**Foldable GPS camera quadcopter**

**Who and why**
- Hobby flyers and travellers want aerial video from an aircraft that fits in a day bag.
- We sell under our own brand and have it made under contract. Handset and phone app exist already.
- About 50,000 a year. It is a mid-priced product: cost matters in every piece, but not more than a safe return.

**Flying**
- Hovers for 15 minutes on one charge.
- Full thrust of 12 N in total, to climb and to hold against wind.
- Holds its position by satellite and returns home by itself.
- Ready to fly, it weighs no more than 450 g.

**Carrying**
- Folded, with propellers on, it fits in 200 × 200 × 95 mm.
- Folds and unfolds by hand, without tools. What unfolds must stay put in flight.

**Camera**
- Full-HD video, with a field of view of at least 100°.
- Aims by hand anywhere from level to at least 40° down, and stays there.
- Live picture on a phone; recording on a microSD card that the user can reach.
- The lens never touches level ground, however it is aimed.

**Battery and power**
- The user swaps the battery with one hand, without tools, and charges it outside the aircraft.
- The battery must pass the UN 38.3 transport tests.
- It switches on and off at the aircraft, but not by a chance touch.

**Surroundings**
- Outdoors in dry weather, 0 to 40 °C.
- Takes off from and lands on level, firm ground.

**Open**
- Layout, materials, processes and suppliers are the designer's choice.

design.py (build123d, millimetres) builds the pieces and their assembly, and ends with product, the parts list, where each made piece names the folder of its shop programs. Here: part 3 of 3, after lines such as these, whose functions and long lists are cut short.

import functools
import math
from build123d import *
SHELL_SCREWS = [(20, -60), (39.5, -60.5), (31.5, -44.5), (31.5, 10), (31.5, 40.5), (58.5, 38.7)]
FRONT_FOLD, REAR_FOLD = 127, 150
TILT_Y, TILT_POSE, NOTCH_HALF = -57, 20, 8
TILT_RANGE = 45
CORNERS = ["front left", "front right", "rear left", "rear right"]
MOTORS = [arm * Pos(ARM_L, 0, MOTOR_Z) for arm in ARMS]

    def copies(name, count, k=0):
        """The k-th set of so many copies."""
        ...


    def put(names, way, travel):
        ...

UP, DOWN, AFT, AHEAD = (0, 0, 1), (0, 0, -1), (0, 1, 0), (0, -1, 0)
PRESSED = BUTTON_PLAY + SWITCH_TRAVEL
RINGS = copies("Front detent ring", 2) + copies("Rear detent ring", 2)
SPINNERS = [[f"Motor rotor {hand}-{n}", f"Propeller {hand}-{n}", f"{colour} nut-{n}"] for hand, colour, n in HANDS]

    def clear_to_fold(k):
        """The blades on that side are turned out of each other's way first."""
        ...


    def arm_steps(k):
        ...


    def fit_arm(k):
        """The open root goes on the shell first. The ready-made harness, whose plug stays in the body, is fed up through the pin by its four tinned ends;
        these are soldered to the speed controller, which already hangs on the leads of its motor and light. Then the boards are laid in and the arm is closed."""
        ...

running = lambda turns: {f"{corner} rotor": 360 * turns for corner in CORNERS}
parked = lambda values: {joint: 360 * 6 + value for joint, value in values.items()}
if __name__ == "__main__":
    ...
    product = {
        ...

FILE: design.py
        "order": [
            {"group": "GPS", "steps": [{"put": ["GPS board-1"]}, put("GPS patch antenna-1", UP, 8), put(["GPS plug-2", "Compass plug-1"], DOWN, 8)]},
            {"group": "flight board", "steps": [
                {"put": ["Flight board-1"]}, put([*copies("Arm plug", 4), "Supply plug-1", "Video plug-1", "GPS plug-1"], DOWN, 10), put(copies("Grommet", 4), UP, 6)]},
            {"group": "tray", "steps": [{"put": ["Battery tray-1"]}, put("Contact block-1", UP, 15), put(copies("Contact screw", 2), UP, 15)]},
            *[step for k in range(4) for step in arm_steps(k)],
            {"group": "belly", "steps": [{"put": ["Lower shell-1"]}, put("Link antenna-1", UP, 10)]},
            {"group": "camera", "steps": [
                {"put": ["Camera shell-1"]}, put(["Camera module-1", "Camera lens-1"], (-1, 0, 0), 12), put("Camera shell-2", (-1, 0, 0), 12),
                put("Tilt O-ring-1", (1, 0, 0), 5), put("Tilt O-ring-2", (-1, 0, 0), 5)]},
            {"group": "chin", "steps": [
                {"put": ["Chin-1"]}, put("Heat spreader-1", UP, 10), put("Thermal pad-1", UP, 10), put("Video board-1", UP, 10), put(copies("Video antenna", 2), UP, 10), put("@camera", UP, 15)]},
            {"group": "pack board", "steps": [{"put": ["Battery board-1"]}, put(["Power switch-1", "Switch plunger-1"], AFT, 6)]},
            {"group": "tail", "steps": [{"put": ["Battery cap-1"]}, put("Power button-1", AHEAD, 16)]},
            {"group": "battery", "steps": [  # tabs and leads are soldered while the board's back lies open; the cap comes last
                {"put": ["Battery cell-1"]}, put("Battery cell-2", UP, 10), put("Cell cushion-1", DOWN, 6), put("Cell cushion-2", UP, 6), put("Cell holder-1", AFT, 8), put("@pack board", AFT, 8),
                put("Cell pad-1", AHEAD, 10), put("Battery socket-1", AHEAD, 10), put("Battery case-1", AHEAD, 110), put(copies("Battery screw", 2), AHEAD, 12), put("@tail", AFT, 26)]},
            {"put": ["Upper shell-1"]}, {"put": ["Spine strip-1"], "path": [[0, 1, 0], [0, 0, -35]]}, put("@GPS", DOWN, 28), put(copies("GPS screw", 4), DOWN, 28),
            put("Compass board-1", DOWN, 12), put(copies("Compass screw", 2), DOWN, 14),
            put(copies("Detent spring", 4), UP, 12), put(RINGS, UP, 10), *[step for k in range(4) for step in fit_arm(k)],
            put("@tray", DOWN, 22), put(copies("Tray screw", 4), DOWN, 28), put("@flight board", DOWN, 10), put(copies("Board screw", 4), DOWN, 12),
            put("@belly", DOWN, 12), put(copies("Shell screw", 2 * len(SHELL_SCREWS)), DOWN, 16), put("@chin", DOWN, 12), put(copies("Chin screw", 3), DOWN, 16), put(copies("Foot", 4), DOWN, 6),
            put("@battery", AFT, 100), put([spinner[1] for spinner in SPINNERS], UP, 16), put([spinner[2] for spinner in SPINNERS], UP, 10),
        ],
        "show": [
            {"move": {"power button": PRESSED}, "seconds": 0.1},
            {"move": {"power button": 0}, "light": True, "seconds": 0.1},
            {"move": running(3) | {"camera tilt": -TILT_POSE}, "seconds": 1.4, "steady": True},
            {"move": running(6) | {"camera tilt": TILT_RANGE - TILT_POSE}, "seconds": 1.4, "steady": True},
            {"move": parked(clear_to_fold(0) | clear_to_fold(1)) | {"camera tilt": 0}, "seconds": 0.5},
            {"move": {f"{corner} fold": FRONT_FOLD for corner in CORNERS[:2]}, "seconds": 1.2},
            {"move": {f"{CORNERS[k]} rotor": parked(clear_to_fold(k - 2))[f"{CORNERS[k]} rotor"] - 72 for k in (2, 3)}, "seconds": 0.4},
            {"move": {f"{corner} fold": REAR_FOLD for corner in CORNERS[2:]}
             | {f"{CORNERS[k]} rotor": parked(clear_to_fold(k - 2))[f"{CORNERS[k]} rotor"] - 72 + REAR_FOLD for k in (2, 3)}, "seconds": 1.3},
        ],
        "spec": {"grams": 400, "volts": 7.4, "watts": 48, "run_hours": 0.25, "use": "outdoor",
                 "loads": [{"on": f"Motor stator-{k + 1}", "newtons": 3, "way": list(UP), "at": list(motor.position)} for k, motor in enumerate(MOTORS)]},  # full thrust
    }
